Owners of small gardens want the lawn kept short without doing it themselves, and without paying for a large machine. They need a robotic lawn mower that works alone inside a buried boundary wire, returns to an outdoor charging station by itself, and can be lifted, stopped and cleaned by anyone. Children and pets may be near it, and IEC 60335-2-107 applies. It lives outside from spring to autumn, in sun, rain and wet clippings.

It must work with two things already on the market: boundary wire of 2.3 mm outside diameter, and a 24 V, 1.5 A mains adapter with an M12 screw-lock plug.

The maker is a contract manufacturer of garden appliances. It has press, machining, moulding and electronics shops, and the usual suppliers of castings, rubber, sheet, wire, motors, batteries, finishing and fasteners.

| Need | Target or limit |
|---|---|
| Volume | 20,000 sets a year |
| Factory cost, mower and station | at most €140 |
| Lawn | up to 400 m², slopes to 25° |
| Cutting height | at least 30 to 40 mm, steps of 6 mm or less, no tools |
| Battery and running time | 20 V, 1 h at a mean 30 W |
| Blades after switching off | at rest within 2 s |
| Mower size | within 550 × 360 × 240 mm |
| Mower mass | at most 7.5 kg |
| Ground taken when docked | within 650 × 450 mm |
| Docking | must charge when 12 mm off centre |
| Lifting | 200 N on the carrying point |
| Emergency stop | survives a 200 N blow |
| Station | survives a 100 N push near its top |
| Protection | IP44 |

---

**What 400 m² and 25° ask for**

Random straight runs at 0.3 m/s with a 160 mm cut sweep 0.3 × 0.16 × 3,600 = 173 m² an hour. After an hour's run, 2 Ah go back at 1.2 A in about two hours. Four runs in a twelve-hour day sweep about 690 m², 1.7 times the lawn. Random runs overlap, so that reaches about 1 − e^−1.7 = 82% of it in a day and 97% in two. On this reckoning neither a wider cut nor mapped navigation is needed, which also helps the cost.

At an estimated 6.5 kg, a 25° climb takes 6.5 × 9.81 × sin 25° = 27 N. On wheels of 90 mm radius that is 1.2 N m each, before the drag of the grass.

**Two driven wheels, and iron in the nose**

Four driven wheels would climb best. But two more gearmotors and wheels add about 1.95 kg, and dropping the casters and ballast saves only 0.7 kg. The mower would reach 7.7 kg, over the limit. I drive two rear wheels and put two casters in front, with the cutter between.

The lift sensors watch the casters, so these must stay loaded uphill. I estimate the centre of mass 70 mm ahead of the axle and 102 mm above the lawn; the casters touch 238 mm ahead. At 25° they carry 64 × (70 cos 25° − 102 sin 25°) / 238 = 5.5 N together. Without the 0.58 kg cast-iron nose weight this falls to about 2 N, barely more than the casters' own weight, and a bump would read as a lift. The weight is dead mass, but cheaper than a longer body.

**Wheels and drive**

Each wheel has a bought brushless gearmotor, 120:1, rated at 2.5 N m and 32 rpm. That gives 28 N at each rim, 56 N together, against the 27 N climb. A blocked wheel sees 4.5 N m. It passes through two flats, 10 mm apart on a 12 mm shaft, into a glass-filled polypropylene hub about 18 mm deep. The peak pressure there is about 34 MPa, against a short-term strength of roughly 80 MPa; creep and wear at the flats in summer heat must be tested. Bearings and lip seal come with the gearmotor.

The casters carry about 14 N each, straight downhill. On a 6 mm pin through a 27.6 mm hub that averages under 0.1 MPa. Cost decides here: a plain polypropylene wheel on a steel pin, no ball bearings.

**Blades that give way**

A rigid bar would take a stone with its whole mass. Three blades of 35 × 18 × 0.6 mm swing on shoulder screws under a 132 mm nylon disc instead. The motor drives the disc directly at 3,300 rpm through a die-cast aluminium carrier, keyed on its 8 mm shaft. When its driver is off, resistors short the windings and brake it.

A shield 190 mm across surrounds the blades. Its comb reaches 5 mm below them at every height. With 48 teeth its gaps would be about 8 mm, which stop an adult's finger but not a small child's, whose test probe is 5.6 mm thick. So it has 66 teeth, and the gaps narrow to less than 5 mm.

**Setting the height from below**

A knob on top would need a shaft through both the sealed cover and a shell that moves. Instead the cutter motor stands in a cup, which the user turns by the blade shield. Three pegs climb helical slots of 80 mm lead, so 45° each way gives 10 mm up or down. One greased O-ring seals the cup.

The unit's 0.75 kg turns the helix with 7.4 N × 0.08 m / 2π = 0.09 N m, and the motor adds up to 0.12 N m. Three leaf springs in upright notches should hold to 1.2 N m, an estimate to be tested. The price is that the user must tip the mower up to reach it. Hands then grip the shield right beside the blades, and if only STOP latched the motor drivers off, the disc could start again beside them. So a lift does so too, and a tilt beyond 35°, which is 10° more than the steepest lawn, until the keys start the mower anew. The price is that a false signal leaves it standing on the lawn.

**A shell that feels**

Bumper switches would need several sensors and openings. I float the whole shell on four rubber mounts, with one magnet over a three-axis Hall sensor inside the sealed cover. It tells a bump, its side, and a lift.

In a hard frontal bump the shell moves back about 14 mm and stops on the console. The wheel arches leave 16 mm ahead of the lugs for this. As the shell is only buttoned on, the carrying handle belongs to the chassis. With 200 N on its 116 mm bar, the bending moment is at most 200 × 116 / 4 = 5,800 N mm, and the stress in the channel about 18 MPa.

The STOP bar swings 5° on a hinge and lands on the console's shelf, with ribs of the cover close beneath. Its magnets work two Hall switches through the closed housing; either shuts off all three motor drivers.

**Meeting the pins**

On soft grass the wheels would sink and the contacts miss. The mower therefore drives onto a plate 10 mm high, which fixes its height against two horizontal pins. As it stands over the plate, the two share ground.

Each pin slides over a steel leaf 30 mm wide, so it still touches 15 mm off centre. A leaf presses with 4 N, and its 36° lead asks about 4 N of push. Two ask 8 N. The drive wheels carry 45 N, so a friction of 0.3 gives 13.5 N.

The plate is ribbed, glass-filled polypropylene, with slots underneath for the boundary wire. The tower is split across its depth, so that both halves draw straight out of their moulds.

**How 20,000 sets are made**

Thermoforming would make a cheap shell skin, but its mount posts, screw bosses and magnet tube would all be glued on. At this volume the large parts are injection moulded: ASA for most of the visible faces, as it stands the sun, polypropylene for the skirt, glass-filled polypropylene for chassis and wheels. They need draft and even walls, mostly 2.5 to 3.5 mm. Blades and contacts are stamped, flat seals die-cut, pins and caster stems cold headed. Motors, battery, connectors and fasteners are bought.

**Wiring, assembly and service**

The main board lies over the gearmotors. The cutter's cable arches over the cup with slack for its quarter turn, and the keypad's cable has a loop so that the cover can be raised.

The chassis is filled first: cutter and nose weight from above, gearmotors from the sides, casters from below, then the boards. The cover then closes it on a soft silicone ring. Wheels, blades, battery and shell follow. In service, the shell pulls off, each blade has one screw, and the battery sits behind four.

**Check against the brief**

- Volume: the processes suit it, but about 80 sets a working day must still be checked against the shops' cycle and assembly times.
- Cost: not costed; a priced parts list must be held against the €140 before release. Two driven wheels, plain casters, random mowing and one bump sensor serve it.
- 400 m²: 97% reached in two days by calculation; whether corners stay short is to be tested.
- 25° slope: straight uphill, torque and caster load are met by calculation. Grip, about 0.5 needed, is to be tested on wet grass, and so are turns on the slope.
- Cutting height: met, 25 to 45 mm in 5 mm steps.
- Running time: five cells hold 18 V × 2 Ah = 36 Wh, 1.2 h at 30 W. Met at that draw with a new battery; age and heavy grass will shorten it.
- Blade stop: to be tested; I expect 1.5 s.
- Mower size: met, about 485 × 323 × 213 mm, plus 5 mm of shell float each way.
- Mass: met by estimate, 6.5 kg without cables.
- Docked ground: met, about 583 × 397 mm.
- Docking: met at 12 mm if the mower comes in straight; slot and leaves both end at 15 mm. Half a degree askew shifts the nose by those last 3 mm, so how truly it follows the wire home must be tested. In height the slot leaves only 3 mm each way, so the plate must lie flat.
- Lifting: to be tested; only the bar is calculated, not its arms and their roots.
- STOP blow and station push: to be tested.
- IP44: to be tested.
- Season outdoors: not shown. Skirt, wheels and station plate need a UV-stabilised polypropylene, which isn't specified yet.
- Cleaning: the shell pulls off for it, but IP44 covers splashes, not a hose; a safe way to wash it must be settled.
- IEC 60335-2-107: to be tested. The comb's gaps are narrower than a small child's finger probe; whether enough grass still gets through them has to be tested, and so has whether a small hand reaches the blades from under the comb, which hangs 20 to 40 mm above the lawn.
- Wire and adapter: the M12 socket takes the adapter. The wire enters its slots but isn't gripped: its widest part lies 1.65 mm deep, where they are 2.8 − 2 × 1.65 × tan 7° = 2.4 mm wide. They must be narrower.

The tightest spots show in a hard frontal bump: the shell stops only about 2 mm short of the drive wheels' lugs and 4 mm short of the charging leaves. A slanting bump, which also turns the shell, must still be tried.

design.py (build123d, millimetres) builds the pieces and their assembly, and ends with product, the parts list, where each made piece names the folder of its shop programs. Its other words: bodies: what moves as one, the first standing still; joins: how the copies of a body hold; joints: a tree, each at 0 in the pose drawn; after: joints that move first; holds_by: the pair that keeps a setting, or hand, or load; lifts_off: kept on by its weight, or free to be pulled out; stops: copies that meet at the end of a range; springs: their two ends; cables: drawn only; order: each copy with the way it comes from, and how far; show: about six seconds of the product at work; stands: false if it is held, hung or bolted down; mounted: what a wall, door or bench holds; comes_out: pulls right out; bends: pressed aside as the other moves; yearly: how many are made in a year; spec: the ratings, loads, sizes and flows of such a product; turn: leaves its place by turning; drives: what moves each axis; tools: tool points with their payload. Part 1 of 3:

FILE: design.py
"""Boundary-wire robotic lawn mower, docked on its charging station. x forward from the drive axle, y left, z up."""

from functools import cache
from math import cos, degrees, hypot, radians, sin, sqrt, tan

from build123d import *
from build123d.topology import SkipClean


DRAFT, FINE = 1.0, 0.6  # degrees: walls; ribs, bores and guides
GROUND = 10  # top of the station plate, on which the mower stands
BOSS_D, PILOT_D, CLEAR_D = 8, 2.7, 3.9  # for 3.5 mm thread-forming screws
SMALL_BOSS_D, SMALL_PILOT_D, SMALL_CLEAR_D = 6.5, 2.3, 3.2  # for 2.9 mm ones
RIB, BOARD_T = 2, 1.6
DRILL_POINT = 59  # degrees: half the angle of a drill's point
MAGNET_D, MAGNET_H, GLUE_GAP = 10, 5, 0.1

# Drive wheels; a wheel's own z runs outward from its inner face
WHEEL_R, TREAD_R, WHEEL_W, WHEEL_WALL, WHEEL_Y = 90, 84, 36, 3.4, 120
AXLE_Z = GROUND + WHEEL_R
LUGS, LUG_ROOT, LUG_TIP = 15, 5, 3.5
SPOKES, SPOKE_TURN, SPOKE_R = 5, 3, 65
CAP_R, CAP_RING_R, CAP_SEAT, CAP_LOW, CAP_WALL = 70, 52, 32.5, 29.5, 2.2
HOOK_Z, HOOK_ARC, HOOK_BARB, HOOK_RAMP, HOOK_TURN = 22, 8, 1.1, 0.8, 18  # the ramp lets the cover be prised off
SPOKE = [(14, -10.5), (SPOKE_R, -13.4, 12), (SPOKE_R, 13.4, 12), (14, 10.5)]
DISH_Z, POCKET_WALL = 22, [(16, 9.4), (58, 11.8)]  # under each edge of a spoke
HUB_R, HUB_IN, HUB_OUT, WEB_Z, WELL_R = 9.5, -2, 18, 12, 17
SHAFT_D, SHAFT_FLATS = 12, 10
GEARBOX_D, GEARBOX_L, DRIVE_MOTOR_D, DRIVE_MOTOR_L, FLANGE_T = 42, 46, 36, 48, 4
FLANGE = [(-31, -25, 8), (31, -25, 8), (31, 25, 8), (-31, 25, 8)]
FLANGE_HOLES = [(x, z) for x in (-25, 25) for z in (-13, 13)]
LEAD_OFFSET, LEAD_GROMMET = 9, (8, 2)  # the lead leaves the motor's end cap, and so passes through the seat ahead of it
SEAT_Y, SEAL_T, SEAL_SET, DRIVE_SEAL_D = 108, 1.5, 1.2, 48  # flat seals: as cut, and as squeezed

# Chassis and upper cover
TUB = [(-108, -98, 16), (282, -98, 28), (282, 98, 28), (-108, 98, 16)]
FLOOR_Z, RIM_Z, TUB_WALL, GROOVE_W, GROOVE_DEEP, RIM_W = 72, 136, 3.5, 4.6, 6, 7
GASKET_W, GASKET_H, TONGUE_W, TONGUE_H = 3.6, 4, 2.4, 3
EARS = [*((x, y) for x in (-72, 56, 160, 250) for y in (-108, 108)), *((x, y) for x in (-118, 292) for y in (-45, 45))]
EAR_D, EAR_H = 9, 14
COVER_WALL, ROOF_Z, TERRACE_Z, PEDESTAL_Z = 3, 166, 151, 180
LID_Z = RIM_Z + COVER_WALL
HUMP = [(-107, -97, 16), (196, -97, 26), (196, 97, 26), (-107, 97, 16)]
TERRACE = [(170, -76, 8), (246, -68, 20), (246, 68, 20), (170, 76, 8)]
PEDESTAL = [(-26, -62, 7), (90, -61, 300), (182, -46, 26), (182, 46, 26), (90, 61, 300), (-26, 62, 7)]
BAY_X, BAY_L, BAY_W, BAY_TOP = -61, 64, 104, 113.5
BAY_SCREWS = [(BAY_X + x, y) for x in (-22, 22) for y in (-62, 62)]
BAY_LEAD, BAY_LID_T, BAY_PLUG, BAY_PLUG_Z = (BAY_X + 3, 39), 3, (13.8, 6.2, 24), 87
BAY_RING_W, BAY_RING_H, BAY_RING_GAP = 2.5, 3.2, 2  # the ring seals sideways, so that it doesn't bow the cover
PACK, PACK_Y = (58, 74, 38), -11  # five 18650 cells
RAIN, SCREW_SEAL_SEAT = [(170, -6), (170, 6)], (5.4, 0.8)  # for an O-ring 3 x 1
VENT, VENT_D, VENT_T = (-84, 25), 12, 0.3
HANDLE_X, HANDLE_W, HANDLE_TOP, HANDLE_Y, HANDLE_WALL = -138.5, 9.5, 90, 58, 3  # the carrying handle, behind the notch in the shell's tail
HANDLE_BAR = [(HANDLE_X + 0.3, FLOOR_Z, 3.5), (HANDLE_X, HANDLE_TOP), (HANDLE_X + HANDLE_W, HANDLE_TOP), (HANDLE_X + HANDLE_W - 0.3, FLOOR_Z, 3.5)]
HANDLE_ARM = [*HANDLE_BAR[:3], (-124, RIM_Z), (-102, RIM_Z), (-102, FLOOR_Z)]
FLOOR_RIB_Z = FLOOR_Z + TUB_WALL + 7

# Nose weight: it keeps the casters on the ground on a climb of 25 degrees
WEIGHT, WEIGHT_H, WEIGHT_DRAFT = [(186, 55, 5), (209, 55, 5), (227, 20, 10)], 22, 2  # its left half
WEIGHT_TOP, WEIGHT_RIB_X = FLOOR_RIB_Z + WEIGHT_H, 200
WEIGHT_SCREWS = [(WEIGHT_RIB_X, s * 36) for s in (-1, 1)]
WEIGHT_BOSS_H, WEIGHT_SOCKET, WEIGHT_HOLE_D = 8, (8.8, 9), 4.5  # two bosses stand in its sockets and take the knocks

# Shell mounts and skirt towers
MOUNTS = [(x, s * y, z) for x, y, z in ((-84, 70, ROOF_Z), (222, 48, TERRACE_Z)) for s in (-1, 1)]
MOUNT_D, MOUNT_H, MOUNT_WALL, MOUNT_LIP, MOUNT_NECK, KNOB_D, KNOB_H = 18, 28, 2.8, 3, 9.2, 12, 4
MOUNT_SLEEVE_D, MOUNT_SLEEVE_H = 6.2, 2.5  # takes the screw's force past the rubber
SENSOR_X = 222
TOWERS = [(x, s * y, z) for x, y, z in ((140, 134, 158), (268, 126, 130)) for s in (-1, 1)]

# Shell's lower edge and skirt
ARCH_X, ARCH_R, HEM_Z, NOTCH_Z, NOTCH_Y = 1, 105, 72, 81, (91, 80)
SEAM_Z, SEAM_TILT = 106, 0.047  # the seam's height over the axle, and its fall toward the nose
SKIRT_Z, CHIN_Z, CHIN_X, SKIRT_WALL, LEDGE_W = 44, 33, (261, 279), 3, 13
MOUTH_W, MOUTH_H = 76, 12  # slot for the charging pins

# Console, keypad and STOP bar
CONSOLE = [(-20, -56, 4), (75, -54, 300), (150, -44, 20), (162, 0, 90), (150, 44, 20), (75, 54, 300), (-20, 56, 4)]
CONSOLE_Z, CONSOLE_TOP, CONSOLE_WALL, CONSOLE_BEVEL = PEDESTAL_Z + SEAL_SET, 208.5, 2.5, 3
CONSOLE_SEAL_T = 2  # as cut
CONSOLE_BROW_X, CONSOLE_FALL = 104, 4.3  # from here the top falls toward the nose, by so many degrees
CONSOLE_SCREWS = [(-9, -45), (-9, 45), (128, -28), (128, 28)]
KEYPAD = [(3, -43, 8), (72, -39, 24), (98, -22, 10), (98, 22, 10), (72, 39, 24), (3, 43, 8)]
KEYPAD_TOP, KEY_X, KEY_PITCH, KEY_D, LAMP_X, LAMP_PITCH = 210.5, 44, 25, 12, 81, 12
COLLAR_W, COLLAR_Z = 4.5, KEYPAD_TOP - 0.4  # the console swells up round the keypad
KEYS = [(KEY_X + i * KEY_PITCH, j * KEY_PITCH) for i, j in ((0, 0), (1, 0), (-1, 0), (0, 1), (0, -1))]
LAMPS = [(LAMP_X, k * LAMP_PITCH) for k in (-1, 0, 1)]
SWITCH_H, KEY_PLUG_X, KEYPAD_SQUEEZE = 5.1, 30, 0.5
STOP = [(-23, -54, 4), (-23, 54, 4), (-52, 54, 20), (-60, 0, 170), (-52, -54, 20)]
STOP_CROWN = [(-25, -47, 3), (-25, 47, 3), (-46, 47, 14), (-52, 0, 170), (-46, -47, 14)]
STOP_EDGE, STOP_TOP, STOP_WALL = 212.5, 217, 2.3
SHELF_X, SHELF_Y, SHELF_Z = -49, 38.5, CONSOLE_Z + 3
STOP_HINGE_X, STOP_TURN, STOP_ARM_Y, STOP_ARM_T, STOP_ARM_DROP, TRUNNION_D = -90, 5, 42, 3.2, 6, 5  # the bar swings on two arms under the shell's deck
STOP_RIM_Z = SHELF_Z + (STOP[0][0] - STOP_HINGE_X) * sin(radians(STOP_TURN))  # the hinge is level with the bar's rim
STOP_KEEPERS, STOP_KEEPER_Z = [(STOP_HINGE_X + 6, s * (STOP_ARM_Y + 6)) for s in (-1, 1)], STOP_RIM_Z + TRUNNION_D / 2 + 0.1  # washers that keep the trunnions down
STOP_POSTS, STOP_POST_D = [(-39, -30), (-39, 30)], 7
STOP_MAGNETS, STOP_MAGNET_Z = [(-28.4, -11), (-28.4, 11)], 201.2  # they point at their sensors from 3 mm above, and sink past them at half the stroke
STOP_SPRING_D, STOP_SPRING_WIRE, STOP_SPRING_L = 15, 0.9, STOP_TOP - STOP_WALL - SHELF_Z

# Cutting unit at 35 mm, the middle of 25 to 45 mm
CUTTER_X, CUT_R, BLADE_Z = 124, 80, GROUND + 35
BLADE_L, BLADE_W, BLADE_T, BLADE_EYE, BLADE_HOLE, BLADE_BEVEL = 35, 18, 0.6, 12.5, 6.4, 15
PIVOT_R = round(sqrt(CUT_R**2 - (BLADE_W / 2) ** 2) - (BLADE_L - BLADE_EYE))  # puts the blades' corners on the cutting circle
DISC_R, DISC_Z, DISC_T, DISC_BOSS_Z, DISC_SCREW_R = 66, 46.8, 3, 46.2, 14
CARRIER_Z, CARRIER_T, CARRIER_R, CARRIER_HUB = 52.5, 4.5, 20, (49.5, 61.5)
CUTTER_SHAFT_D, KEY_W, KEY_TOP = 8, 2, 5  # DIN 6885 key, 2 x 2
SHIELD_R, SHIELD_RIM_Z, SHIELD_T, SHIELD_SCREW_R = 95, 47, 2.5, 26.5
COMB_TEETH, COMB_W, COMB_Z, POINTER_R = 66, 4.6, BLADE_Z - 5, SHIELD_R + 5  # the gaps stop a small child's finger probe of 5.6 mm
CUP_R, CUP_Z, CUP_TOP, CUP_WALL, PEG_Z, PEG_D = 35.2, 61, 149, 3, 106, 5.5
CUTTER_MOTOR_D, CUTTER_MOTOR_L, CUTTER_PCD, CUTTER_SEAL_T, CUTTER_COLLAR_D = 42, 62, 30, 1, 7
CUTTER_FACE_Z = CUP_Z + CUP_WALL + 0.8 * CUTTER_SEAL_T
HEIGHT_LEAD, HEIGHT_TURN, HEIGHT_STEPS = 80, 45, 5
HEIGHT_SETTINGS = [HEIGHT_TURN * (2 * step / (HEIGHT_STEPS - 1) - 1) for step in range(HEIGHT_STEPS)]
DRUM_BORE_R, DRUM_R, DRUM_Z, DRUM_TOP, DRUM_T, DRUM_SCREW_R, DRUM_BOSS_R = 35.3, 39.2, 86, 123, 3, 51, 41
ORING, ORING_SEAT_R, ORING_SEAT_H, DRUM_PILOT_H = (69, 4), 38.1, 6.2, 1.2  # greased, and squeezed by 18 to 23% at all heights
DETENT_T, DETENT_W, DETENT_FOOT_W, DETENT_BEND, DETENT_Z, DETENT_ANGLE = 0.7, 8, 10, 2.8, 130, 45
DETENT_FREE = 5  # degrees: each of the three leaves presses with 8 N, and they let go at 1.2 N m; weight and motor turn the cup with 0.2 N m
NOTCH_AXIS_R, NOTCH_D, NOTCH_Z0 = 37.5, 7, 118
DETENT_NOSE = 32.9 * cos(radians(DETENT_ANGLE)), 32.9 * sin(radians(DETENT_ANGLE))
DETENT_PATH = [(48, -DETENT_FOOT_W / 2), (48, 8), (DETENT_NOSE[0] + 7, DETENT_NOSE[1]), DETENT_NOSE, (DETENT_NOSE[0], DETENT_NOSE[1] + 6)]  # the leaf stands on edge
DETENT_FOOT = [(DRUM_BOSS_R - 4.5, DRUM_TOP + DRUM_T + DETENT_T / 2), (DETENT_PATH[0][0], DRUM_TOP + DRUM_T + DETENT_T / 2), (DETENT_PATH[0][0], DETENT_Z + DETENT_W)]

# Casters
CASTERS = [(254, -68), (254, 68)]
CASTER_R, CASTER_W, CASTER_HUB_W, TRAIL, CASTER_DROP = 28, 24, 27.6, 16, 4
CASTER_Z = GROUND + CASTER_R
CROWN_Z, CROWN_T, FORK_TOP, FORK_IN, FORK_OUT = CASTER_Z + CASTER_R + 6, 3, 84, 14.1, 18.1
STEM_D, STEM_HEAD, STEM_TOP, STEM_GROOVE_D, STEM_CLIP_T, SLEEVE_TOP = 7.9, (12, 2), 116, 7, 0.9, 104
BUSH_D, BUSH_SEAT_D, BUSH_L, BUSH_FLANGE = 10, 9.92, 10, (15, 1)
CASTER_WELL_R, CASTER_WELL_Z = 37, FORK_TOP + BUSH_FLANGE[1]  # the floor is raised over each caster, so that clippings fall clear
STEM_GROOVE_Z = SLEEVE_TOP + BUSH_FLANGE[1] + CASTER_DROP
PIN_D, PIN_HEAD, PIN_L, PIN_GROOVE_D, PIN_GROOVE_Z, PIN_CLIP_T = 6, (10, 2), 40, 5, 36, 0.7

# Boards: outline, height of the underside, screws
MAIN_BOARD, MAIN_Z = [(-84, -72, 3), (52, -72, 3), (52, 72, 3), (-84, 72, 3)], 126
MAIN_SCREWS = [(-77, -42), (-77, 42), (45, -65), (45, 0), (45, 65)]
BOUNDARY_BOARD, BOUNDARY_Z = [(236, -78, 3), (270, -78, 3), (270, 78, 3), (236, 78, 3)], 118
BOUNDARY_SCREWS = [(244, -26), (244, 26), (263, -44), (263, 44)]
KEY_BOARD, KEY_Z = [(-16, 36, 2), (-1, 36, 1), (-1, 51.4, 2), (32, 51.2, 3), (66, 49.4, 3), (109.5, 41, 3)], 196  # its left half
KEY_SCREWS = [(-5, 0), *((x, s * y) for x, y in ((-7, 28), (28, 47), (62, 45.3), (100, 37)) for s in (-1, 1)), (105, 0)]  # close all round, as the board backs the keypad's seal
SENSOR_BOARD, SENSOR_Z = [(-14, -22, 2), (14, -22, 2), (14, 22, 2), (-14, 22, 2)], 138.4
SENSOR_SCREWS = [(0, -16), (0, 16)]
STATION_BOARD, STATION_X, STATION_Z = [(-38, -34, 3), (38, -34, 3), (38, 34, 3), (-38, 34, 3)], 401, 108
STATION_SCREWS = [(x, y) for x in (-32, 32) for y in (-28, 28)]

# Keyed plugs in their sockets: length, width, height; then each one's board, reference, middle and turn on that board
PLUG_SIZES = {"Motor plug": (15.7, 7.4, 17), "Battery plug": (11.8, 8.5, 16), "Power plug": (7.9, 8.5, 16), "Rain plug": (7.4, 5.8, 10), "Sensor plug": (12.4, 5.8, 10), "Boundary plug": (17.4, 5.8, 10), "Keypad plug": (32.4, 5.8, 10)}
PLUGS = {"Motor plug-1": ("main", "J3", 42, -46, 90), "Motor plug-2": ("main", "J4", 42, 46, 90), "Motor plug-3": ("main", "J5", 42, -18, 90), "Battery plug-1": ("main", "J1", -58, 63, 0),
         "Power plug-1": ("main", "J2", -34, 63, 0), "Rain plug-1": ("main", "J9", -14, -65, 0), "Sensor plug-1": ("main", "J7", 6, -65, 0), "Boundary plug-1": ("main", "J6", 44, 19, 90),
         "Keypad plug-1": ("main", "J8", -76, 0, 90), "Boundary plug-2": ("boundary under", "J1", 243, 0, 90), "Sensor plug-2": ("sensor under", "J1", -8, 0, 90), "Keypad plug-2": ("keypad under", "J1", KEY_PLUG_X, 0, 90),
         "Power plug-2": ("station", "J1", 0, -26, 0), "Power plug-3": ("station", "J2", 0, 26, 0), "Power plug-4": ("station", "J3", 18, -26, 0)}
VH_PINS, VH_PITCH, VH_HOLE = {"Battery plug": 3, "Power plug": 2}, 3.96, 1.7  # JST VH

# Charging contacts and pins
CHARGE_Y, CHARGE_Z, CHARGE_D, CHARGE_TIP_X, CHARGE_COLLAR, CHARGE_THREAD = 20, 148, 6, 288, (8, 2), 16  # the collar is a hexagon
CONTACT_X, CONTACT_T, CONTACT_W, CONTACT_BEND = 258, 0.3, 30, 2  # wide enough for docking 15 mm off centre; in a bump the shell stops on the console, short of their tips
CONTACTS = [(CONTACT_X, -CHARGE_Y), (CONTACT_X, CHARGE_Y)]
CONTACT_PATH = [(-5, CONTACT_T / 2), (5, CONTACT_T / 2), (38, 6.1), (51, -3.2)]  # the ramp is flat enough for the wheels' grip to push it under the pin
CONTACT_FREE = 8  # degrees: the pin bends the crest 4.5 mm down with 4 N, so it still presses when it comes 3 mm high
CONTACT_INSERT = (4, 5)  # brass, right through the cover: the contact and its terminal are clamped on its two ends

# Station
PLATE = [(-112, 0, 340), (-105, 78, 280), (-73, 163, 22), (-2, 199, 40), (236, 190, 25), (324, 135, 30), (400, 120, 10)]
PLATE_TOP = [(-46, 0, 400), (-42, 70, 400), (-32, 163, 12), (6, 180, 30), (240, 174, 20), (320, 128, 20), (396, 112, 6)]
PLATE_EDGE, PLATE_WALL, PLATE_RIB_PITCH = 2.5, 3, 45
STEP, STEP_Z = [(324, -134, 12), (434, -126, 16), (434, 126, 16), (324, 134, 12)], 30
FOOT, FOOT_Z = [(352, -95, 8), (426, -95, 8), (426, 95, 8), (352, 95, 8)], 32
PEG_HOLES = [(x, s * y, top, seat) for x, y, top, seat in ((-21, 157, GROUND, 5), (228, 157, GROUND, 5), (394, 112, STEP_Z, 8)) for s in (-1, 1)]
STUD_D, STUD_H, STUD_PITCH = 4.5, 2.2, 18
TREADS, TREAD_Y, TREAD_W, TREAD_H = [(-2, 158), (18, 112), (37, 112)], 177, 3.6, 1.4  # grip ribs by the wheels: each one's x and inner end, and their outer end
WIRE_RIB_Y, WIRE_SLOT = 6, (2.8, 2.8)  # the boundary wire of 2.3 mm is wedged into slots along the plate's middle
TOWER = [(-75, FOOT_Z, 0), (75, FOOT_Z, 0), (60, 170, 7), (45, 172, 1), (45, 177, 2), (-45, 177, 2), (-45, 172, 1), (-60, 170, 7)]
HEAD_X, COLUMN_X, SEAM_X, BACK_X, HEAD_Z, NECK_Z, TOWER_WALL = 344, 364, 392, 415, 127, 177, 2.5
TOWER_SCREWS = [(s * y, z) for y, z in ((45, 161), (58, 56)) for s in (-1, 1)]
FOOT_SCREWS, HOOD_SCREWS, HOOD_RIB_Y = [(x, s * y) for x, y in ((373, 63), (406, 53)) for s in (-1, 1)], [(377, -14), (377, 14)], 33
LAP_L, LAP_PLAY = 4, 0.1  # the tower's back laps under its front
DRAINS = [(SEAM_X - 1, y) for y in (-66, -22, 22, 66)]  # under the tower's seam
JACK, JACK_D, LOOP_POSTS = (0, 50), 12, [(-28, 50), (28, 50)]
DRIP_RIB, DRIP_L = [(-42, 56), (-34, 64), (34, 64), (42, 56)], 12  # a roof over the socket and the terminals
CHARGE_HEAD, CHARGE_HEAD_T = [(-34, 136, 4), (34, 136, 4), (34, 160, 4), (-34, 160, 4)], 5
CHARGE_SEAT_X = HEAD_X - CHARGE_HEAD_T + 1.5  # floor of the pockets that keep the pins from turning
HOOD = [(318, 41, 3), (327, 51, 3), (405, 50, 3)]
HOOD_TOP = [(324, 38, 2), (329, 43, 2), (393, 44, 2)]
HOOD_RIDGE, HOOD_RIDGE_TOP = [(325, 37), (337, 42), (360, 24), (392, 18)], [(338, 17), (354, 22), (357, 21), (389, 15)]  # a wing runs down to each front corner
HOOD_HOLLOW, HOOD_HOLLOW_TOP = [(338, 15), (327, 34), (337, 39), (359, 21.5), (389.5, 15.5)], [(340, 15), (337, 20), (349, 23.5), (356, 19.5), (387.5, 13.5)]
HOOD_PANEL, HOOD_SCOOP = [(341, 14), (356, 16), (384, 9)], [(325, 32), (336, 14)]
HOOD_X, HOOD_Z, HOOD_TILT, HOOD_H, HOOD_RISE, HOOD_WALL = 328, 195, 8, 11, 5.5, 2.5


# Sketch and feature helpers

def lean(height, draft=DRAFT):
    return abs(height) * tan(radians(draft))


def ring(r, count, start=0, x=0):
    return [(x + r * cos(radians(start + 360 * k / count)), r * sin(radians(start + 360 * k / count))) for k in range(count)]


def both(half):
    """A whole outline from its left half."""
    return [*half, *((p[0], -p[1], *p[2:]) for p in reversed(half) if p[1])]


def oblong(x, y, length, width, r=0):
    return [(x + i * length / 2, y + j * width / 2, r) for i, j in ((-1, -1), (1, -1), (1, 1), (-1, 1))]


def hexagon(flats_apart, x=0, y=0):
    return [(u, v + y) for u, v in ring(flats_apart / 2 / cos(radians(30)), 6, 0, x)]


def corner_ways(corners):
    """Each corner with the directions in which the outline reaches and leaves it."""
    points = [Vector(*c[:2]) for c in corners]
    return [(p, (p - points[k - 1]).normalized(), (points[(k + 1) % len(points)] - p).normalized()) for k, p in enumerate(points)]


def grown(corners, grow):
    """An outline of corners (u, v, radius), anticlockwise and moved outward all round."""
    if sum(a[0] * b[1] - b[0] * a[1] for a, b in zip(corners, [*corners[1:], corners[0]])) < 0:
        corners = corners[::-1]
    out = []
    for corner, (p, a, b) in zip(corners, corner_ways(corners)):
        p += Vector(a.Y + b.Y, -a.X - b.X) * (grow / (1 + a.dot(b)))
        out.append((p.X, p.Y, max(corner[2] + (grow if a.cross(b).Z > 0 else -grow), 0.4) if any(corner[2:]) else 0))
    return out


def sketch(corners, at=0, grow=0, plane=Plane.XY):
    """The face inside an outline with rounded corners, on a plane's offset."""
    corners, turns = grown(corners, grow), []
    for (_, _, r), (p, a, b) in zip(corners, corner_ways(corners)):
        half = radians(a.get_angle(b)) / 2
        turns.append((p - a * r * tan(half), p + (b - a).normalized() * r * (1 / cos(half) - 1), p + b * r * tan(half)) if r else (p,))
    edges = []
    for turn, after in zip(turns, [*turns[1:], turns[0]]):
        edges += [Edge.make_three_point_arc(*turn)] if len(turn) > 1 else []
        edges.append(Edge.make_line(turn[-1], after[0]))
    return plane.offset(at) * Face(Wire(edges))


def drafted(corners, start, end, draft=DRAFT, grow=0, mode=Mode.ADD, plane=Plane.XY):
    """Extrudes an outline from start to end; it narrows by the draft."""
    return loft([sketch(corners, start, grow, plane), sketch(corners, end, grow - (lean(end - start, abs(draft)) if draft > 0 else -lean(end - start, -draft)), plane)], ruled=True, mode=mode)


def turned(profile, mode=Mode.ADD, arc=360, start=0):
    """Revolves a profile (r, z, radius) about z."""
    return revolve(sketch(profile, plane=Plane.XZ).rotate(Axis.Z, start), Axis.Z, arc, mode=mode)


def pins(points, root, tip, d, draft=FINE, mode=Mode.ADD, plane=Plane.XY):
    """Round bosses, d across at the tip and wider at the root."""
    seats = [Plane(plane.from_local_coords((p[0], p[1], root)), plane.x_dir, plane.z_dir * (1 if tip > root else -1)) for p in points]
    high = abs(tip - root)
    return add([Solid.make_cone(d / 2 + lean(high, draft), d / 2, high, seat) if draft else Solid.make_cylinder(d / 2, high, seat) for seat in seats], mode=mode)


def holes(points, mouth, floor, d, draft=FINE, plane=Plane.XY):
    """Cored holes, d across at the floor."""
    pins(points, mouth, floor, d, draft, Mode.SUBTRACT, plane)


def pilots(points, mouth, floor, d=PILOT_D, plane=Plane.XY):
    """Pilot holes for thread-forming screws, with a lead-in."""
    holes(points, mouth, floor, d + 0.1 - 2 * lean(mouth - floor, FINE), FINE, plane)
    holes(points, mouth, mouth + (0.6 if floor > mouth else -0.6), d - 0.1, 45, plane)


def waisted(points, z0, z1, d):
    """Bores that are cored from both ends, d across at the middle."""
    for mouth in (z0, z1):
        holes(points, mouth, (z0 + z1) / 2, d)


def ribs(lines, root, tip, t=RIB, plane=Plane.XY):
    """Straight ribs, t thick at the root."""
    made = []
    for a, b in lines:
        side = Vector(a[1] - b[1], b[0] - a[0]).normalized() * (t / 2)
        corners = [tuple(Vector(*p) + side * s)[:2] for p, s in ((a, 1), (a, -1), (b, -1), (b, 1))]
        made.append(drafted(corners, root, tip, FINE, mode=Mode.PRIVATE, plane=plane))
    add(made)


def bent_strip(path, t, r, plane=Plane.XZ):
    """The edge of a strip whose middle follows path, with bends of inside radius r."""
    points, sides = [Vector(*p) for p in path], ([], [])
    for k, p in enumerate(points):
        a, b = ((points[j + 1] - points[j]).normalized() for j in (max(k - 1, 0), min(k, len(points) - 2)))
        for side, s in zip(sides, (1, -1)):
            q = p + Vector(-a.Y - b.Y, a.X + b.X) * (s * t / 2 / (1 + a.dot(b)))
            side.append((q.X, q.Y, (r + t * (s * a.cross(b).Z < 0)) * (0 < k < len(points) - 1)))
    return sketch(sides[0] + sides[1][::-1], plane=plane)


def height_at(solid, x, y):
    return max(p.Z for p, _ in solid.find_intersection_points(Axis((x, y, 0), (0, 0, 1)), 1e-3))


def level(part, z):
    """The outer edges of the face that lies at height z."""
    return max((f for f in part.faces().filter_by(Plane.XY) if abs(f.center().Z - z) < 0.01), key=lambda f: f.area).outer_wire().edges()


# Shell: its character lines, left half, each from the tail's centre to the nose's. Points of one column form one rib.
SHELL_WALL, SHELL_DRAFT, SHELL_FOOT = 3, 1.8, 60
OUTLINE = [(-149, 0), (-149, 45), (-148, 80), (-148, 88), (-146, 116), (-145, 124), (-139, 147), (-113, 155), (-75, 159), (-30, 162), (15, 162), (60, 162), (92, 162),
           (105, 161), (113, 160), (126, 160), (166, 160), (174, 160), (186, 160), (230, 159), (270, 158), (309, 156), (317, 120), (325, 76), (333, 52), (337, 0)]
BUMPER = [(133, 146, 5), (133, 146, 5), (133, 146, 5), (133, 146, 5), (105, 113, 5), (104, 110, 5), (104, 109, 4), (105, 109, 2), (110, 120, 0), (120, 140, 0), (120, 140, 0), (120, 140, 0), (120, 140, 0),
          (120, 140, 0), (128, 146, 5), (136, 150, 8), (124, 138, 8), (116, 132, 8), (152, 162, 3), (143, 152, 2), (131, 139, 2), (118, 126, 2), (116, 124, 2), (116, 126, 1), (116, 130, 0), (116, 130, 0)]  # edge height, root height, step
SHOULDER = [(-140, 0, 155), (-140, 45, 155), (-139, 80, 155), (-139, 88, 155), (-136, 114, 148), (-134, 122, 149), (-128, 141, 156), (-103, 149, 176), (-66, 154, 202), (-25, 156, 215), (18, 156, 216), (60, 156, 208), (88, 155, 200),
            (103, 154, 196), (113, 146, 189), (126, 144, 185), (164, 146, 176), (173, 147, 174), (186, 150, 173), (227, 152, 164), (264, 151, 152), (299, 147, 138), (308, 116, 136), (318, 76, 138), (329, 52, 143), (333, 0, 144)]
CROWN = [(-139, 0, 162), (-139, 45, 162), (-138, 80, 162), (-138, 88, 165), (-133, 108, 178), (-130, 114, 182), (-119, 128, 191), (-95, 138, 204), (-62, 144, 217), (-23, 148, 222), (20, 148, 222), (62, 146, 214), (92, 143, 204),
         (109, 140, 198), (120, 136, 191), (132, 135, 188), (167, 137, 181), (176, 138, 180), (188, 140, 178), (226, 143, 169), (262, 143, 158), (294, 139, 144), (305, 110, 143), (315, 74, 145), (328, 52, 149), (332, 0, 151)]
RIDGE = [(-138, 0, 169), (-138, 45, 169), (-137, 80, 169), (-136, 88, 172), (-127, 103, 197), (-123, 108, 202), (-108, 117, 213), (-86, 124, 220), (-58, 130, 223), (-20, 133, 224), (22, 135, 223), (66, 134, 217), (100, 124, 206),
         (130, 108, 196), (141, 107, 190), (152, 108, 188), (178, 108, 184), (186, 108, 183), (198, 107, 181), (236, 104, 171), (268, 101, 161), (290, 97, 153), (303, 88, 148), (313, 69, 150), (327, 51, 155), (331, 0, 157)]
VALLEY = [(-124, 0, 199), (-123, 42, 199), (-120, 70, 197), (-119, 78, 195), (-114, 89, 193), (-110, 92, 194), (-96, 97, 197), (-74, 101, 200), (-46, 103, 201), (-12, 104, 201), (26, 104, 200), (66, 103, 198), (100, 102, 195),
          (127, 101, 192), (139, 99, 190), (149, 98, 188), (178, 93, 185), (186, 92, 184), (199, 90, 182), (238, 83, 173), (269, 77, 164), (292, 75, 158), (306, 70, 153), (316, 60, 156), (326, 48, 161), (330, 0, 163)]
DECK = [(-93, 0, 211), (-91, 38, 211), (-84, 62, 211), (-81, 68, 211), (-74, 77, 211), (-70, 81, 211), (-60, 87, 211), (-46, 90, 210), (-26, 91, 209), (0, 92, 208), (30, 91, 207), (65, 90, 205), (97, 88, 202),
        (120, 87, 201), (131, 86, 200), (142, 85, 199), (175, 80, 195), (183, 79, 194), (197, 77, 192), (238, 70, 184), (270, 64, 177), (294, 59, 171), (306, 55, 165), (312, 49, 162), (317, 38, 161), (319, 0, 162)]
BONNET = [(-86, 0, 211), (-84, 37, 211), (-78, 58, 211), (-75, 64, 211), (-68, 73, 211), (-65, 76, 211), (-56, 81, 211), (-44, 84, 211), (-25, 85, 210), (0, 85, 209), (30, 84, 207), (63, 82, 205), (93, 80, 203),
          (112, 78, 202), (122, 77, 202), (132, 76, 201), (158, 72, 199), (165, 71, 198), (176, 69, 197), (205, 63, 193), (230, 56, 190), (250, 48, 187), (262, 40, 185), (268, 30, 184), (272, 18, 184), (274, 0, 184)]
OPENING = [(-80, 0, 211), (-78, 35, 211), (-73, 54, 211), (-70, 60, 211), (-63, 69, 211), (-60, 71, 211), (-52, 76, 211), (-42, 78, 211), (-24, 78, 210), (0, 78, 209), (30, 77, 208), (62, 75, 206), (90, 72, 204),
           (104, 71, 203), (113, 70, 203), (122, 69, 202), (138, 66, 201), (144, 65, 201), (151, 63, 201), (162, 58, 200), (171, 51, 200), (177, 43, 200), (181, 34, 200), (184, 24, 200), (185, 13, 200), (186, 0, 200)]
LIP_W, LIP_Z, LIP_TILT = 9, 197, 0.045  # the opening's sloping lip ends on a plane that falls toward the nose
BLENDS = [(1, 1, 1), (1, 1, 2), (9, 3, 1), (9, 9, 1), (1, 1, 20), (20, 6, 1), (1, 1, 1), (30, 30, 30), (1, 1, 1)]  # of each line from the bumper up: at the tail, over the wheel, ahead of it
PANEL_X = (-100, 5, 98, 195, 280)  # where one panel of the surface meets the next


def inset(line, k, by):
    """Point k of a half outline, moved inward."""
    before = line[k - 1][:2] if k else (line[1][0], -line[1][1])
    after = line[k + 1][:2] if k + 1 < len(line) else (line[k - 1][0], -line[k - 1][1])
    way = (Vector(*line[k][:2]) - Vector(*before)).normalized() + (Vector(*after) - Vector(*line[k][:2])).normalized()
    return Vector(*line[k][:2]) + Vector(way.Y, -way.X).normalized() * by


def faired(line, steps=4):
    """Points along the smooth curve that a half line's points steer; it crosses the centre plane square."""
    flip = lambda p: Vector(p.X, -p.Y, p.Z)
    p = [flip(line[1]), *line, flip(line[-2]), flip(line[-3])]
    weights = lambda t: ((1 - t) ** 3, 3 * t ** 3 - 6 * t * t + 4, -3 * t ** 3 + 3 * t * t + 3 * t + 1, t ** 3)
    return [sum((q * (w / 6) for q, w in zip(p[k // steps:], weights(k % steps / steps))), Vector()) for k in range((len(line) - 1) * steps + 1)]


def side_point(k, z, step=0):
    return inset(OUTLINE, k, (z - SHELL_FOOT) * tan(radians(SHELL_DRAFT)) + step) + Vector(0, 0, z)


def lip_point(k, by, drop=0):
    p = inset(OPENING, k, by)
    return p + Vector(0, 0, LIP_Z - LIP_TILT * p.X - drop)


def shell_ribs(wall):
    """The poles of each rib, on the outside or one wall under it."""
    cols = range(len(OUTLINE))
    lines = [[side_point(k, SHELL_FOOT) for k in cols], [side_point(k, BUMPER[k][0]) for k in cols], [side_point(k, *BUMPER[k][1:]) for k in cols],
             *([Vector(p) for p in line] for line in (SHOULDER, CROWN, RIDGE, VALLEY, DECK, BONNET, OPENING)), [lip_point(k, LIP_W) for k in cols]]
    lines = [faired(line) for line in lines]
    blends = [faired([Vector(b[(k > 3) + (k > 13)], 0, 0) for k in cols]) for b in BLENDS]
    last, ribs = len(lines[0]) - 1, []
    for i in range(last + 1):
        rib = [line[i] for line in lines]
        if wall:
            along = [line[i + 1] - line[i - 1] if 0 < i < last else Vector(0, -1 if i else 1, 0) for line in lines]
            moved = []
            for k, p in enumerate(rib):
                a, b = ((rib[j + 1] - rib[j]).cross(along[k]).normalized() for j in (max(k - 1, 0), min(k, len(rib) - 2)))
                moved.append(p - (a + b) * (wall / (1 + a.dot(b))))
            rib = [Vector(moved[0].X, moved[0].Y, SHELL_FOOT - wall), *moved[1:-1], Vector(moved[-1].X, moved[-1].Y, LIP_Z - LIP_TILT * moved[-1].X - wall)]
        poles = [rib[0]]
        for before, p, after, blend in zip(rib, rib[1:], rib[2:], blends):
            poles += [p + (q - p) * min(blend[i].X / (q - p).length, 0.25) for q in (before, after)]
        ribs.append(poles + [rib[-1]])
    return ribs


@cache
def skin(wall=0):
    """The shell as a solid body, or the room inside it."""
    ribs = shell_ribs(wall)
    knots = [0, 0, *range(len(ribs[0]) - 1), len(ribs[0]) - 2, len(ribs[0]) - 2]
    left = Shell.make_loft([Wire([Edge.make_bspline(rib, knots, 2)]) for rib in ribs]).face()
    right = left.mirror(Plane.XZ)
    rims = [sorted((e for e in half.edges() if abs((e @ 0.5).Y) > 1), key=lambda e: (e @ 0.5).Z) for half in (left, right)]
    panels = [left, right]
    for x in PANEL_X:
        panels = [part for panel in panels for part in panel.split(Plane.YZ.offset(x), Keep.ALL)]
    return Solid(Shell([*panels, *(Face(Wire(pair)) for pair in zip(*rims))])).fix()


def seam(x):
    return SEAM_Z - SEAM_TILT * x


def closed_curve(line):
    """The closed curve that a half line's points steer."""
    ends = [(2 * line[0] + line[1]) / 3, (2 * line[-1] + line[-2]) / 3]
    poles = [Vector(ends[0].X, 0, ends[0].Z), ends[0], *line[1:-1], ends[1], Vector(ends[1].X, 0, ends[1].Z)]
    left = Edge.make_bspline(poles, [0, 0, 0, *range(len(line)), *[len(line) - 1] * 3], 3)
    return Wire([left, left.mirror(Plane.XZ)])


def across(corners, y0=-200, y1=200, mode=Mode.ADD):
    """Extrudes a side view (x, z) from y0 to y1."""
    return extrude(sketch(corners, -y0, plane=Plane.XZ), y1 - y0, dir=(0, 1, 0), mode=mode)


@cache
def under_shell():
    """All that lies below the shell's edge: hem, tail notch, wheel arches and seam."""
    with BuildPart() as p:
        across([(-200, 20), (-200, HEM_Z), (-116, HEM_Z), (-100, HEM_Z + 4), (60, HEM_Z + 4), (90, seam(90)), (400, seam(400)), (400, 20)])
        extrude(sketch([(-NOTCH_Y[0] - 6, HEM_Z - 5), (NOTCH_Y[0] + 6, HEM_Z - 5), (NOTCH_Y[1], NOTCH_Z, 6), (-NOTCH_Y[1], NOTCH_Z, 6)], -200, plane=Plane.YZ), 80)
        with BuildSketch(Plane.XZ) as arch:
            with BuildLine():
                bow = CenterArc((ARCH_X, AXLE_Z), ARCH_R, 2, 176)
                Polyline(bow @ 0, bow @ 0 - (bow % 0) * 45, bow @ 1 + (bow % 1) * 45, bow @ 1)
            make_face()
        for y in (-200, 132):
            extrude(Pos(0, y) * arch.sketch, 68, dir=(0, 1, 0))
    return p.part


@cache
def shell_window():
    return Solid.make_loft([closed_curve([lip_point(k, LIP_W + by, drop) for k in range(len(OPENING))]) for by, drop in ((4.2, SHELL_WALL + 2), (3.4, -2))])


@cache
def shell_mouth():
    with BuildPart() as p:
        drafted(oblong(0, CHARGE_Z, MOUTH_W, MOUTH_H, 4), 400, 318, FINE, 0.7, plane=Plane.YZ)
    return p.part


@cache
def shell_bosses():
    """What hangs under the shell's roof: mount posts, skirt bosses and the sensor's magnet tube."""
    room = skin(SHELL_WALL)
    with BuildPart() as p:
        for x, y, z in MOUNTS:
            roof, top = height_at(room, x, y), z + MOUNT_H
            pins([(x, y)], roof + 4, top - MOUNT_LIP, MOUNT_NECK - 0.2)
            ribs([((x - 8, y), (x + 8, y)), ((x, y - 8), (x, y + 8))], roof + 5, top, 1.8)
            pilots([(x, y)], top - MOUNT_LIP, roof - 0.3)
        for x, y, z in TOWERS:
            roof = height_at(room, x, y)
            pins([(x, y)], roof + 5, z, BOSS_D)
            pilots([(x, y)], z, roof - 0.5)
        roof = height_at(room, SENSOR_X, 0)
        pins([(SENSOR_X, 0)], roof + 4, TERRACE_Z + 3, MAGNET_D + 3.4)
        holes([(SENSOR_X, 0)], TERRACE_Z + 3, roof - 0.8, MAGNET_D - 2)
        holes([(SENSOR_X, 0)], TERRACE_Z + 3, TERRACE_Z + 3 + MAGNET_H, MAGNET_D + GLUE_GAP)
        add(skin(SHELL_WALL / 2), mode=Mode.INTERSECT, clean=False)
    return p.part


def make_shell():
    cuts, bosses = (skin(SHELL_WALL), under_shell(), shell_window(), shell_mouth()), shell_bosses()
    with SkipClean(), BuildPart() as p:  # the panels stay apart
        add(skin(), clean=False)
        for cut in cuts:
            add(cut, mode=Mode.SUBTRACT, clean=False)
        add(bosses, clean=False)
    return p.part


def skirt_loft(low, high, z0=20, z1=112):
    """The shell's outline, set in by low at z0 and by high at z1."""
    return Solid.make_loft([closed_curve([inset(OUTLINE, k, by) + Vector(0, 0, z) for k in range(len(OUTLINE))]) for by, z in ((low, z0), (high, z1))])


def under_seam(drop):
    return across([(-200, 0), (-200, seam(-200) - drop), (400, seam(400) - drop), (400, 0)], mode=Mode.PRIVATE)


@cache
def under_skirt():
    with BuildPart() as p:
        across([(-200, 0), (-200, SKIRT_Z), (CHIN_X[0], SKIRT_Z, 6), (CHIN_X[1], CHIN_Z, 6), (400, CHIN_Z), (400, 0)])
    return p.part


@cache
def skirt_mass():
    """The skirt as a solid body, with the lip that locates the shell and four screw towers."""
    with BuildPart() as lip:
        add(skirt_loft(3.6, 5.6, 80))
        add(under_seam(-3), mode=Mode.INTERSECT)
        across(oblong(-50, 100, 340, 100), mode=Mode.SUBTRACT)
        add(skirt_loft(8.4, 6.6, 79, 113), mode=Mode.SUBTRACT)
    with BuildPart() as bay:
        add(skirt_loft(LEDGE_W + 2, LEDGE_W, 60))
        for x, y, _ in TOWERS:
            drafted(oblong(x, y * 1.15, 24, abs(y) * 0.3 + 24, 10), 50, 120, mode=Mode.SUBTRACT)
    with BuildPart() as p:
        add(skirt_loft(0, 1.6))
        add(under_seam(0), mode=Mode.INTERSECT)
        across([(-200, 0), (-200, 120), (ARCH_X + ARCH_R + 1, 120), (ARCH_X + ARCH_R, 74, 100), (80, 20), (80, 0)], mode=Mode.SUBTRACT)
        add(lip.part)
        add(bay.part, mode=Mode.SUBTRACT)
        for x, y, z in TOWERS:
            pins([(x, y)], seam(x) - 2, z, 13.5, DRAFT)
        for s in (-1, 1):  # the sunk panel on each side
            side = Plane((236, s * 158.2, 90), x_dir=(1, -s * 0.022, 0), z_dir=(0.022, s, 0.017))
            loft([sketch(oblong(0, 0, 76 + 2 * g, 56 + 2 * g, 3 + g), depth, plane=side) for depth, g in ((-1.2, 0), (1.2, 12))], mode=Mode.SUBTRACT)
    return p.part


@cache
def skirt_room():
    with BuildPart() as p:
        add(skirt_loft(SKIRT_WALL, SKIRT_WALL + 1.6))
        add(under_seam(SKIRT_WALL), mode=Mode.INTERSECT)
        for x, y, z in TOWERS:
            pins([(x, y)], 70, z - 3, 8.5, DRAFT)
            pins([(x, y)], z - 4, z + 1, CLEAR_D)
    return p.part


def make_skirt():
    with BuildPart() as p:
        add(skirt_mass())
        add([skirt_room(), under_skirt()], mode=Mode.SUBTRACT)
    return p.part


# Chassis

def seat_plane(side):
    """The plane through the axle whose z runs outward on that side."""
    return Plane((0, 0, AXLE_Z), x_dir=(1, 0, 0), z_dir=(0, side, 0))


def board_posts(points, top):
    """Tall posts, cored from below and closed under their screw hole."""
    pins(points, FLOOR_Z + 1, top - 10, 9, DRAFT)
    pins(points, top - 10, top, SMALL_BOSS_D)
    holes(points, FLOOR_Z, top - 12.5, 4.5, DRAFT)
    pilots(points, top, top - 9.5, SMALL_PILOT_D)


def caster_wells(wall, mode):
    """The open corners in which the casters swivel, or what lies within a wall of them."""
    for x, y in CASTERS:
        well = oblong(x + 20, y + (20 if y > 0 else -20), 2 * CASTER_WELL_R + 40, 2 * CASTER_WELL_R + 40, CASTER_WELL_R)
        drafted(well, FLOOR_Z, CASTER_WELL_Z + wall, grow=wall, mode=mode)


def make_chassis(reamed=True):
    floor, cutter = FLOOR_Z + TUB_WALL, [(CUTTER_X, 0)]
    with BuildPart() as room:
        drafted(TUB, RIM_Z, floor, grow=-TUB_WALL)
        fillet(level(room, floor), 1.5)
        caster_wells(TUB_WALL, Mode.SUBTRACT)
    with BuildPart() as handle:  # a channel between two arms that rise to the rim
        for s in (-1, 1):
            drafted(oblong(-120, s * HANDLE_Y, 60, 4), RIM_Z, FLOOR_Z, FINE)
        across(HANDLE_ARM, mode=Mode.INTERSECT)
        across(HANDLE_BAR, -HANDLE_Y, HANDLE_Y)
        drafted(oblong(HANDLE_X + HANDLE_W / 2, 0, HANDLE_W - 2 * HANDLE_WALL, 2 * (HANDLE_Y - HANDLE_WALL), 1), HANDLE_TOP, FLOOR_Z + HANDLE_WALL, FINE, mode=Mode.SUBTRACT)
    with BuildPart() as groove:
        drafted(TUB, RIM_Z, RIM_Z - GROOVE_DEEP, grow=GROOVE_W)
        drafted(TUB, RIM_Z - GROOVE_DEEP, RIM_Z, mode=Mode.SUBTRACT)
    with BuildPart() as p:
        drafted(TUB, RIM_Z, FLOOR_Z)
        fillet(level(p, FLOOR_Z), 4)
        drafted(TUB, RIM_Z, RIM_Z - GROOVE_DEEP - 3, grow=RIM_W)
        pins(EARS, RIM_Z, RIM_Z - EAR_H, EAR_D - 2 * lean(EAR_H, 2), 2)
        add(handle.part)
        add([room.part, groove.part], mode=Mode.SUBTRACT)
        pilots(EARS, RIM_Z, RIM_Z - EAR_H)
        # floor ribs
        ribs([*(((x, -95), (x, 95)) for x in (32, WEIGHT_RIB_X, 228)), *(((32, y), (279, y)) for y in (-52, 52)), ((32, 0), (CUTTER_X - 38, 0)), ((CUTTER_X + 38, 0), (279, 0))], floor - 1, FLOOR_RIB_Z, 2.2)
        # bosses of the nose weight, which lies on the ribs
        pins(WEIGHT_SCREWS, floor - 1, FLOOR_RIB_Z + WEIGHT_BOSS_H, BOSS_D, DRAFT)
        pilots(WEIGHT_SCREWS, FLOOR_RIB_Z + WEIGHT_BOSS_H, floor + 2)
        # gearmotor seats; the flange bears on the screw bosses, which set the seal's squeeze
        for side in (-1, 1):
            pins([(0, 0)], 95, SEAT_Y, GEARBOX_D + 7, DRAFT, plane=seat_plane(side))
            pins(FLANGE_HOLES, 95, SEAT_Y + SEAL_SET, BOSS_D, DRAFT, plane=seat_plane(side))
            holes([(0, 0)], SEAT_Y, 92, GEARBOX_D + 0.3, plane=seat_plane(side))
            pilots(FLANGE_HOLES, SEAT_Y + SEAL_SET, 96.5, plane=seat_plane(side))
        # battery bay, open below
        drafted(oblong(BAY_X, 0, BAY_L, BAY_W, 5), FLOOR_Z + 1, BAY_TOP + 3, grow=3)
        drafted(oblong(BAY_X, 0, BAY_L, BAY_W, 5), FLOOR_Z, BAY_TOP, mode=Mode.SUBTRACT)
        drafted(oblong(BAY_X, 0, BAY_L, BAY_W, 5), FLOOR_Z, FLOOR_Z + 1.2, 35, 0.6, Mode.SUBTRACT)
        side, back, front = PACK[0] / 2 + 0.2, PACK_Y - PACK[1] / 2 - 0.2, PACK_Y + PACK[1] / 2 + 1.2  # ribs that locate the pack
        ribs([((BAY_X - BAY_L / 2, front), (BAY_X + BAY_L / 2, front))], BAY_TOP + 1, BAY_TOP - 14)
        ribs([*(((BAY_X + s * side, PACK_Y + y), (BAY_X + s * (BAY_L / 2 + 1), PACK_Y + y)) for s in (-1, 1) for y in (-22, 22)),
              *(((BAY_X + x, back), (BAY_X + x, -BAY_W / 2 - 1)) for x in (-14, 14))], BAY_TOP + 1, FLOOR_Z + 8)
        drafted(oblong(*BAY_LEAD, 20, 14, 4), BAY_TOP + 3, BAY_TOP, mode=Mode.SUBTRACT)
        pins(BAY_SCREWS, floor - 1, FLOOR_Z + 13.5, BOSS_D, DRAFT)
        pilots(BAY_SCREWS, FLOOR_Z, FLOOR_Z + 11)
        # cutter opening with the O-ring's seat
        pins(cutter, floor - 1, DRUM_Z, 2 * ORING_SEAT_R + 4.4)
        holes(cutter, DRUM_Z, FLOOR_Z, 2 * DRUM_BORE_R)
        holes(cutter, DRUM_Z, DRUM_Z - ORING_SEAT_H, 2 * ORING_SEAT_R)
        pins(ring(DRUM_SCREW_R, 3, 0, CUTTER_X), floor - 1, DRUM_Z, BOSS_D, DRAFT)
        pilots(ring(DRUM_SCREW_R, 3, 0, CUTTER_X), DRUM_Z, floor - 0.5)
        # the height scale under the floor: the longer the tick, the higher the cut
        for step, turn in enumerate(HEIGHT_SETTINGS):
            tick = drafted(oblong(POINTER_R + 3 + step, 0, 4 + 2 * step, 1.6), FLOOR_Z, FLOOR_Z + 0.5, 10, mode=Mode.PRIVATE)
            add(Pos(CUTTER_X, 0) * Rot(0, 0, 180 + turn) * tick, mode=Mode.SUBTRACT)
        # board posts
        board_posts(MAIN_SCREWS[2:], MAIN_Z)
        board_posts(BOUNDARY_SCREWS, BOUNDARY_Z)
        pins(MAIN_SCREWS[:2], BAY_TOP + 2, MAIN_Z, SMALL_BOSS_D, DRAFT)
        pilots(MAIN_SCREWS[:2], MAIN_Z, MAIN_Z - 9.5, SMALL_PILOT_D)
        # caster wells, and sleeves with their gussets
        caster_wells(0, Mode.SUBTRACT)
        pins(CASTERS, CASTER_WELL_Z + 1, SLEEVE_TOP, BUSH_D + 6, DRAFT)
        ribs([line for x, y in CASTERS for line in (((x - CASTER_WELL_R, y), (x + 25, y)), ((x, y * 0.45), (x, y * 1.37)))], CASTER_WELL_Z + 1, SLEEVE_TOP - 9, 2.2)
        if reamed:
            holes(CASTERS, CASTER_WELL_Z, SLEEVE_TOP, BUSH_SEAT_D, 0)
        else:
            waisted(CASTERS, CASTER_WELL_Z, SLEEVE_TOP, BUSH_D - 1)
    return p.part

def make_nose_weight(drilled=True):
    d, deep = WEIGHT_SOCKET
    with BuildPart() as p:
        drafted(both(WEIGHT), WEIGHT_TOP, FLOOR_RIB_Z, WEIGHT_DRAFT)
        fillet(level(p, FLOOR_RIB_Z), 2)
        if drilled:
            holes(WEIGHT_SCREWS, FLOOR_RIB_Z, WEIGHT_TOP, WEIGHT_HOLE_D, 0)
            holes(WEIGHT_SCREWS, FLOOR_RIB_Z, FLOOR_RIB_Z + deep, d, 0)
            holes(WEIGHT_SCREWS, FLOOR_RIB_Z + deep, FLOOR_RIB_Z + deep + (d - WEIGHT_HOLE_D) / 2 / tan(radians(DRILL_POINT)), WEIGHT_HOLE_D, DRILL_POINT)
    return p.part


def make_base_gasket():
    """Silicone of 20 Shore A: a harder one bows the cover between its screws and overloads their ears."""
    with BuildPart() as p:
        extrude(sketch(TUB, grow=(GROOVE_W + GASKET_W) / 2), GASKET_H)
        extrude(sketch(TUB, grow=(GROOVE_W - GASKET_W) / 2), GASKET_H, mode=Mode.SUBTRACT)
        fillet(p.edges().filter_by(Plane.XY), 0.6)
    return p.part


def make_upper_cover():
    def body(wall, base):
        with BuildPart() as b:
            drafted(HUMP, base, ROOF_Z - wall, 8, lean(LID_Z - base, 8) - wall)
            fillet(level(b, ROOF_Z - wall), 7 - wall)
            drafted(TERRACE, base, TERRACE_Z - wall, 8, lean(LID_Z - base, 8) - wall)
            drafted(PEDESTAL, ROOF_Z - 4, PEDESTAL_Z - wall, 4, -wall)
        return b.part

    with BuildPart() as tongue:
        drafted(TUB, RIM_Z, RIM_Z - TONGUE_H, 2, (GROOVE_W + TONGUE_W) / 2)
        drafted(TUB, RIM_Z - TONGUE_H, RIM_Z, 2, (GROOVE_W - TONGUE_W) / 2 + 0.1, Mode.SUBTRACT)
    with BuildPart() as p:
        drafted(TUB, RIM_Z, LID_Z, grow=RIM_W)
        pins(EARS, RIM_Z, LID_Z, EAR_D, DRAFT)
        add(body(0, LID_Z))
        add(body(COVER_WALL, RIM_Z), mode=Mode.SUBTRACT)
        add(tongue.part)
        holes(EARS, LID_Z, RIM_Z, CLEAR_D)
        # seats of the shell mounts
        for x, y, z in MOUNTS:
            pins([(x, y)], z - 1, z + 2, MOUNT_D + 4, 2)
            holes([(x, y)], z + 2, z, MOUNT_D + 0.3, 2)
            pins([(x, y)], z - 2, z - 13, BOSS_D, DRAFT)
            pins([(x, y)], z, z + MOUNT_SLEEVE_H, MOUNT_SLEEVE_D, DRAFT)
            holes([(x, y)], z + MOUNT_SLEEVE_H, z, CLEAR_D)
            pilots([(x, y)], z, z - 10.5)
        # the vent's collar, and ribs that carry the STOP bar's shelf under a blow
        pins([VENT], ROOF_Z - 1, ROOF_Z + 2, 9, 2)
        holes([VENT], ROOF_Z + 2, ROOF_Z - COVER_WALL, 5)
        ribs([((SHELF_X, y), (-23.5, y)) for y in (-16, 0, 16)], ROOF_Z - 1, CONSOLE_Z - 0.2)
        # saddles of the STOP bar's hinge, and pads that its arms meet under a blow
        r, pad_x = TRUNNION_D / 2 + 0.1, SHELF_X - 5
        ribs([((STOP_HINGE_X - 6, s * (STOP_ARM_Y + STOP_ARM_T)), (STOP_KEEPERS[0][0], s * (STOP_ARM_Y + STOP_ARM_T))) for s in (-1, 1)], ROOF_Z - 1, STOP_KEEPER_Z, 3)
        pins(STOP_KEEPERS, ROOF_Z - 1, STOP_KEEPER_Z, BOSS_D - 0.6)
        pilots(STOP_KEEPERS, STOP_KEEPER_Z, ROOF_Z + 1)
        across([(STOP_HINGE_X + x, z, corner) for x, z, corner in ((-r - 0.1, STOP_KEEPER_Z + 1, 0), (0.05 - r, STOP_RIM_Z - r, r - 0.1), (r - 0.05, STOP_RIM_Z - r, r - 0.1), (r + 0.1, STOP_KEEPER_Z + 1, 0))], mode=Mode.SUBTRACT)
        ribs([((pad_x, s * (STOP_ARM_Y - 6)), (pad_x, s * (STOP_ARM_Y + 6))) for s in (-1, 1)], ROOF_Z - 1, STOP_RIM_Z - STOP_ARM_DROP - lean(pad_x - STOP_HINGE_X, STOP_TURN) - 0.4, 2.4)
        # the console's seat: a lip inside its gasket, screw holes and the cable's window
        with BuildPart(mode=Mode.ADD):
            drafted(CONSOLE, PEDESTAL_Z - 1, PEDESTAL_Z + 3, 2, -4.2)
            drafted(CONSOLE, PEDESTAL_Z + 3, PEDESTAL_Z - 1, 2, -6, Mode.SUBTRACT)
        holes(CONSOLE_SCREWS, PEDESTAL_Z, PEDESTAL_Z - COVER_WALL, CLEAR_D)
        drafted(oblong(KEY_PLUG_X - 4, 0, 24, 44, 5), PEDESTAL_Z, PEDESTAL_Z - COVER_WALL, mode=Mode.SUBTRACT)
        holes(RAIN, PEDESTAL_Z, PEDESTAL_Z - COVER_WALL, 3.2)
        holes(RAIN, PEDESTAL_Z, PEDESTAL_Z - SCREW_SEAL_SEAT[1], SCREW_SEAL_SEAT[0])
        # obstruction sensor and charging contacts
        sensor = [(SENSOR_X + x, y) for x, y in SENSOR_SCREWS]
        pins(sensor, TERRACE_Z - 2, SENSOR_Z + BOARD_T, SMALL_BOSS_D, DRAFT)
        pilots(sensor, SENSOR_Z + BOARD_T, SENSOR_Z + BOARD_T + 8.6, SMALL_PILOT_D)
        pins(CONTACTS, RIM_Z, LID_Z - CONTACT_INSERT[1] + 0.2, BOSS_D + 1, 5)
        holes(CONTACTS, LID_Z, LID_Z - CONTACT_INSERT[1], CONTACT_INSERT[0], 0)
        holes(CONTACTS, LID_Z, LID_Z - SCREW_SEAL_SEAT[1], SCREW_SEAL_SEAT[0] + CONTACT_INSERT[0] - 3)
        ribs([((CONTACT_X - 7, y), (CONTACT_X + 10, y)) for y in (s * CHARGE_Y + t * (CONTACT_W / 2 + 1.2) for s in (-1, 1) for t in (-1, 1))], LID_Z - 1, LID_Z + 2)
    return p.part


def make_shell_mount():
    """EPDM of 40 Shore A: the four give about 2.5 mm at a bump of 12 N, well before the wheels slip."""
    r, bore, neck, eye = MOUNT_D / 2, MOUNT_D / 2 - MOUNT_WALL, MOUNT_NECK / 2, MOUNT_SLEEVE_D / 2 + 0.1
    with BuildPart() as p:
        turned([(eye, 0), (r, 0), (r - 0.3, MOUNT_H, 0.6), (neck + 1, MOUNT_H), (neck, MOUNT_H - 1), (neck, MOUNT_H - MOUNT_LIP), (bore, MOUNT_H - MOUNT_LIP), (bore - 0.3, MOUNT_LIP, 0.6), (eye, MOUNT_LIP)])
    return p.part


def make_mount_knob():
    with BuildPart() as p:
        turned([(CLEAR_D / 2, 0), (KNOB_D / 2, 0), (KNOB_D / 2 - 0.1, -1), (4, -KNOB_H), (CLEAR_D / 2, -KNOB_H)])
    return p.part


# Battery

BAY_LID = oblong(BAY_X, 0, BAY_L + 14, BAY_W + 36, 8)
BATTERY_PAD, BATTERY_PAD_T = oblong(BAY_X, PACK_Y, 30, 40, 4), 5


def make_battery_cover():
    """Its own z = 0 is the face that bears on the chassis."""
    with BuildPart() as p:
        drafted(BAY_LID, 0, -BAY_LID_T, 3)
        with BuildPart(mode=Mode.ADD):  # the spigot that carries the ring
            drafted(oblong(BAY_X, 0, BAY_L, BAY_W, 5), 0, 5, DRAFT, -BAY_RING_GAP)
            drafted(oblong(BAY_X, 0, BAY_L, BAY_W, 5), 5, 0, DRAFT, -BAY_RING_GAP - 1.7, Mode.SUBTRACT)
        with BuildPart(mode=Mode.ADD):  # a frame round the pad
            drafted(BATTERY_PAD, 0, 2.8, 2, 1.8)
            drafted(BATTERY_PAD, 2.8, 0, 2, 0.1, Mode.SUBTRACT)
        holes(BAY_SCREWS, 0, -BAY_LID_T, CLEAR_D)
    return p.part


def make_battery_gasket():
    inside = -BAY_RING_GAP - 0.1  # it is stretched on the spigot
    with BuildPart() as p:
        extrude(sketch(oblong(BAY_X, 0, BAY_L, BAY_W, 5), grow=inside + BAY_RING_W), BAY_RING_H)
        extrude(sketch(oblong(BAY_X, 0, BAY_L, BAY_W, 5), grow=inside), BAY_RING_H, mode=Mode.SUBTRACT)
        fillet(p.edges().filter_by(Plane.XY), 0.9)
    return p.part


def make_battery_pad():
    with BuildPart() as p:
        extrude(sketch(BATTERY_PAD), BATTERY_PAD_T)
    return p.part


def make_bay_plug():
    """Bought: a latching plug and socket, which hang on the leads in the bay's free end."""
    length, width, high = BAY_PLUG
    with BuildPart() as p:
        extrude(sketch(oblong(0, 0, length, width, 0.5)), high)
        extrude(sketch(oblong(0, width / 2 + 0.8, 3.4, 2.4), 3), 0.5 * high)
    return p.part


def make_battery():
    with BuildPart() as p:
        extrude(sketch(oblong(0, PACK[2] / 2, PACK[0], PACK[2], 9), plane=Plane.XZ), PACK[1] / 2, both=True)
    return p.part
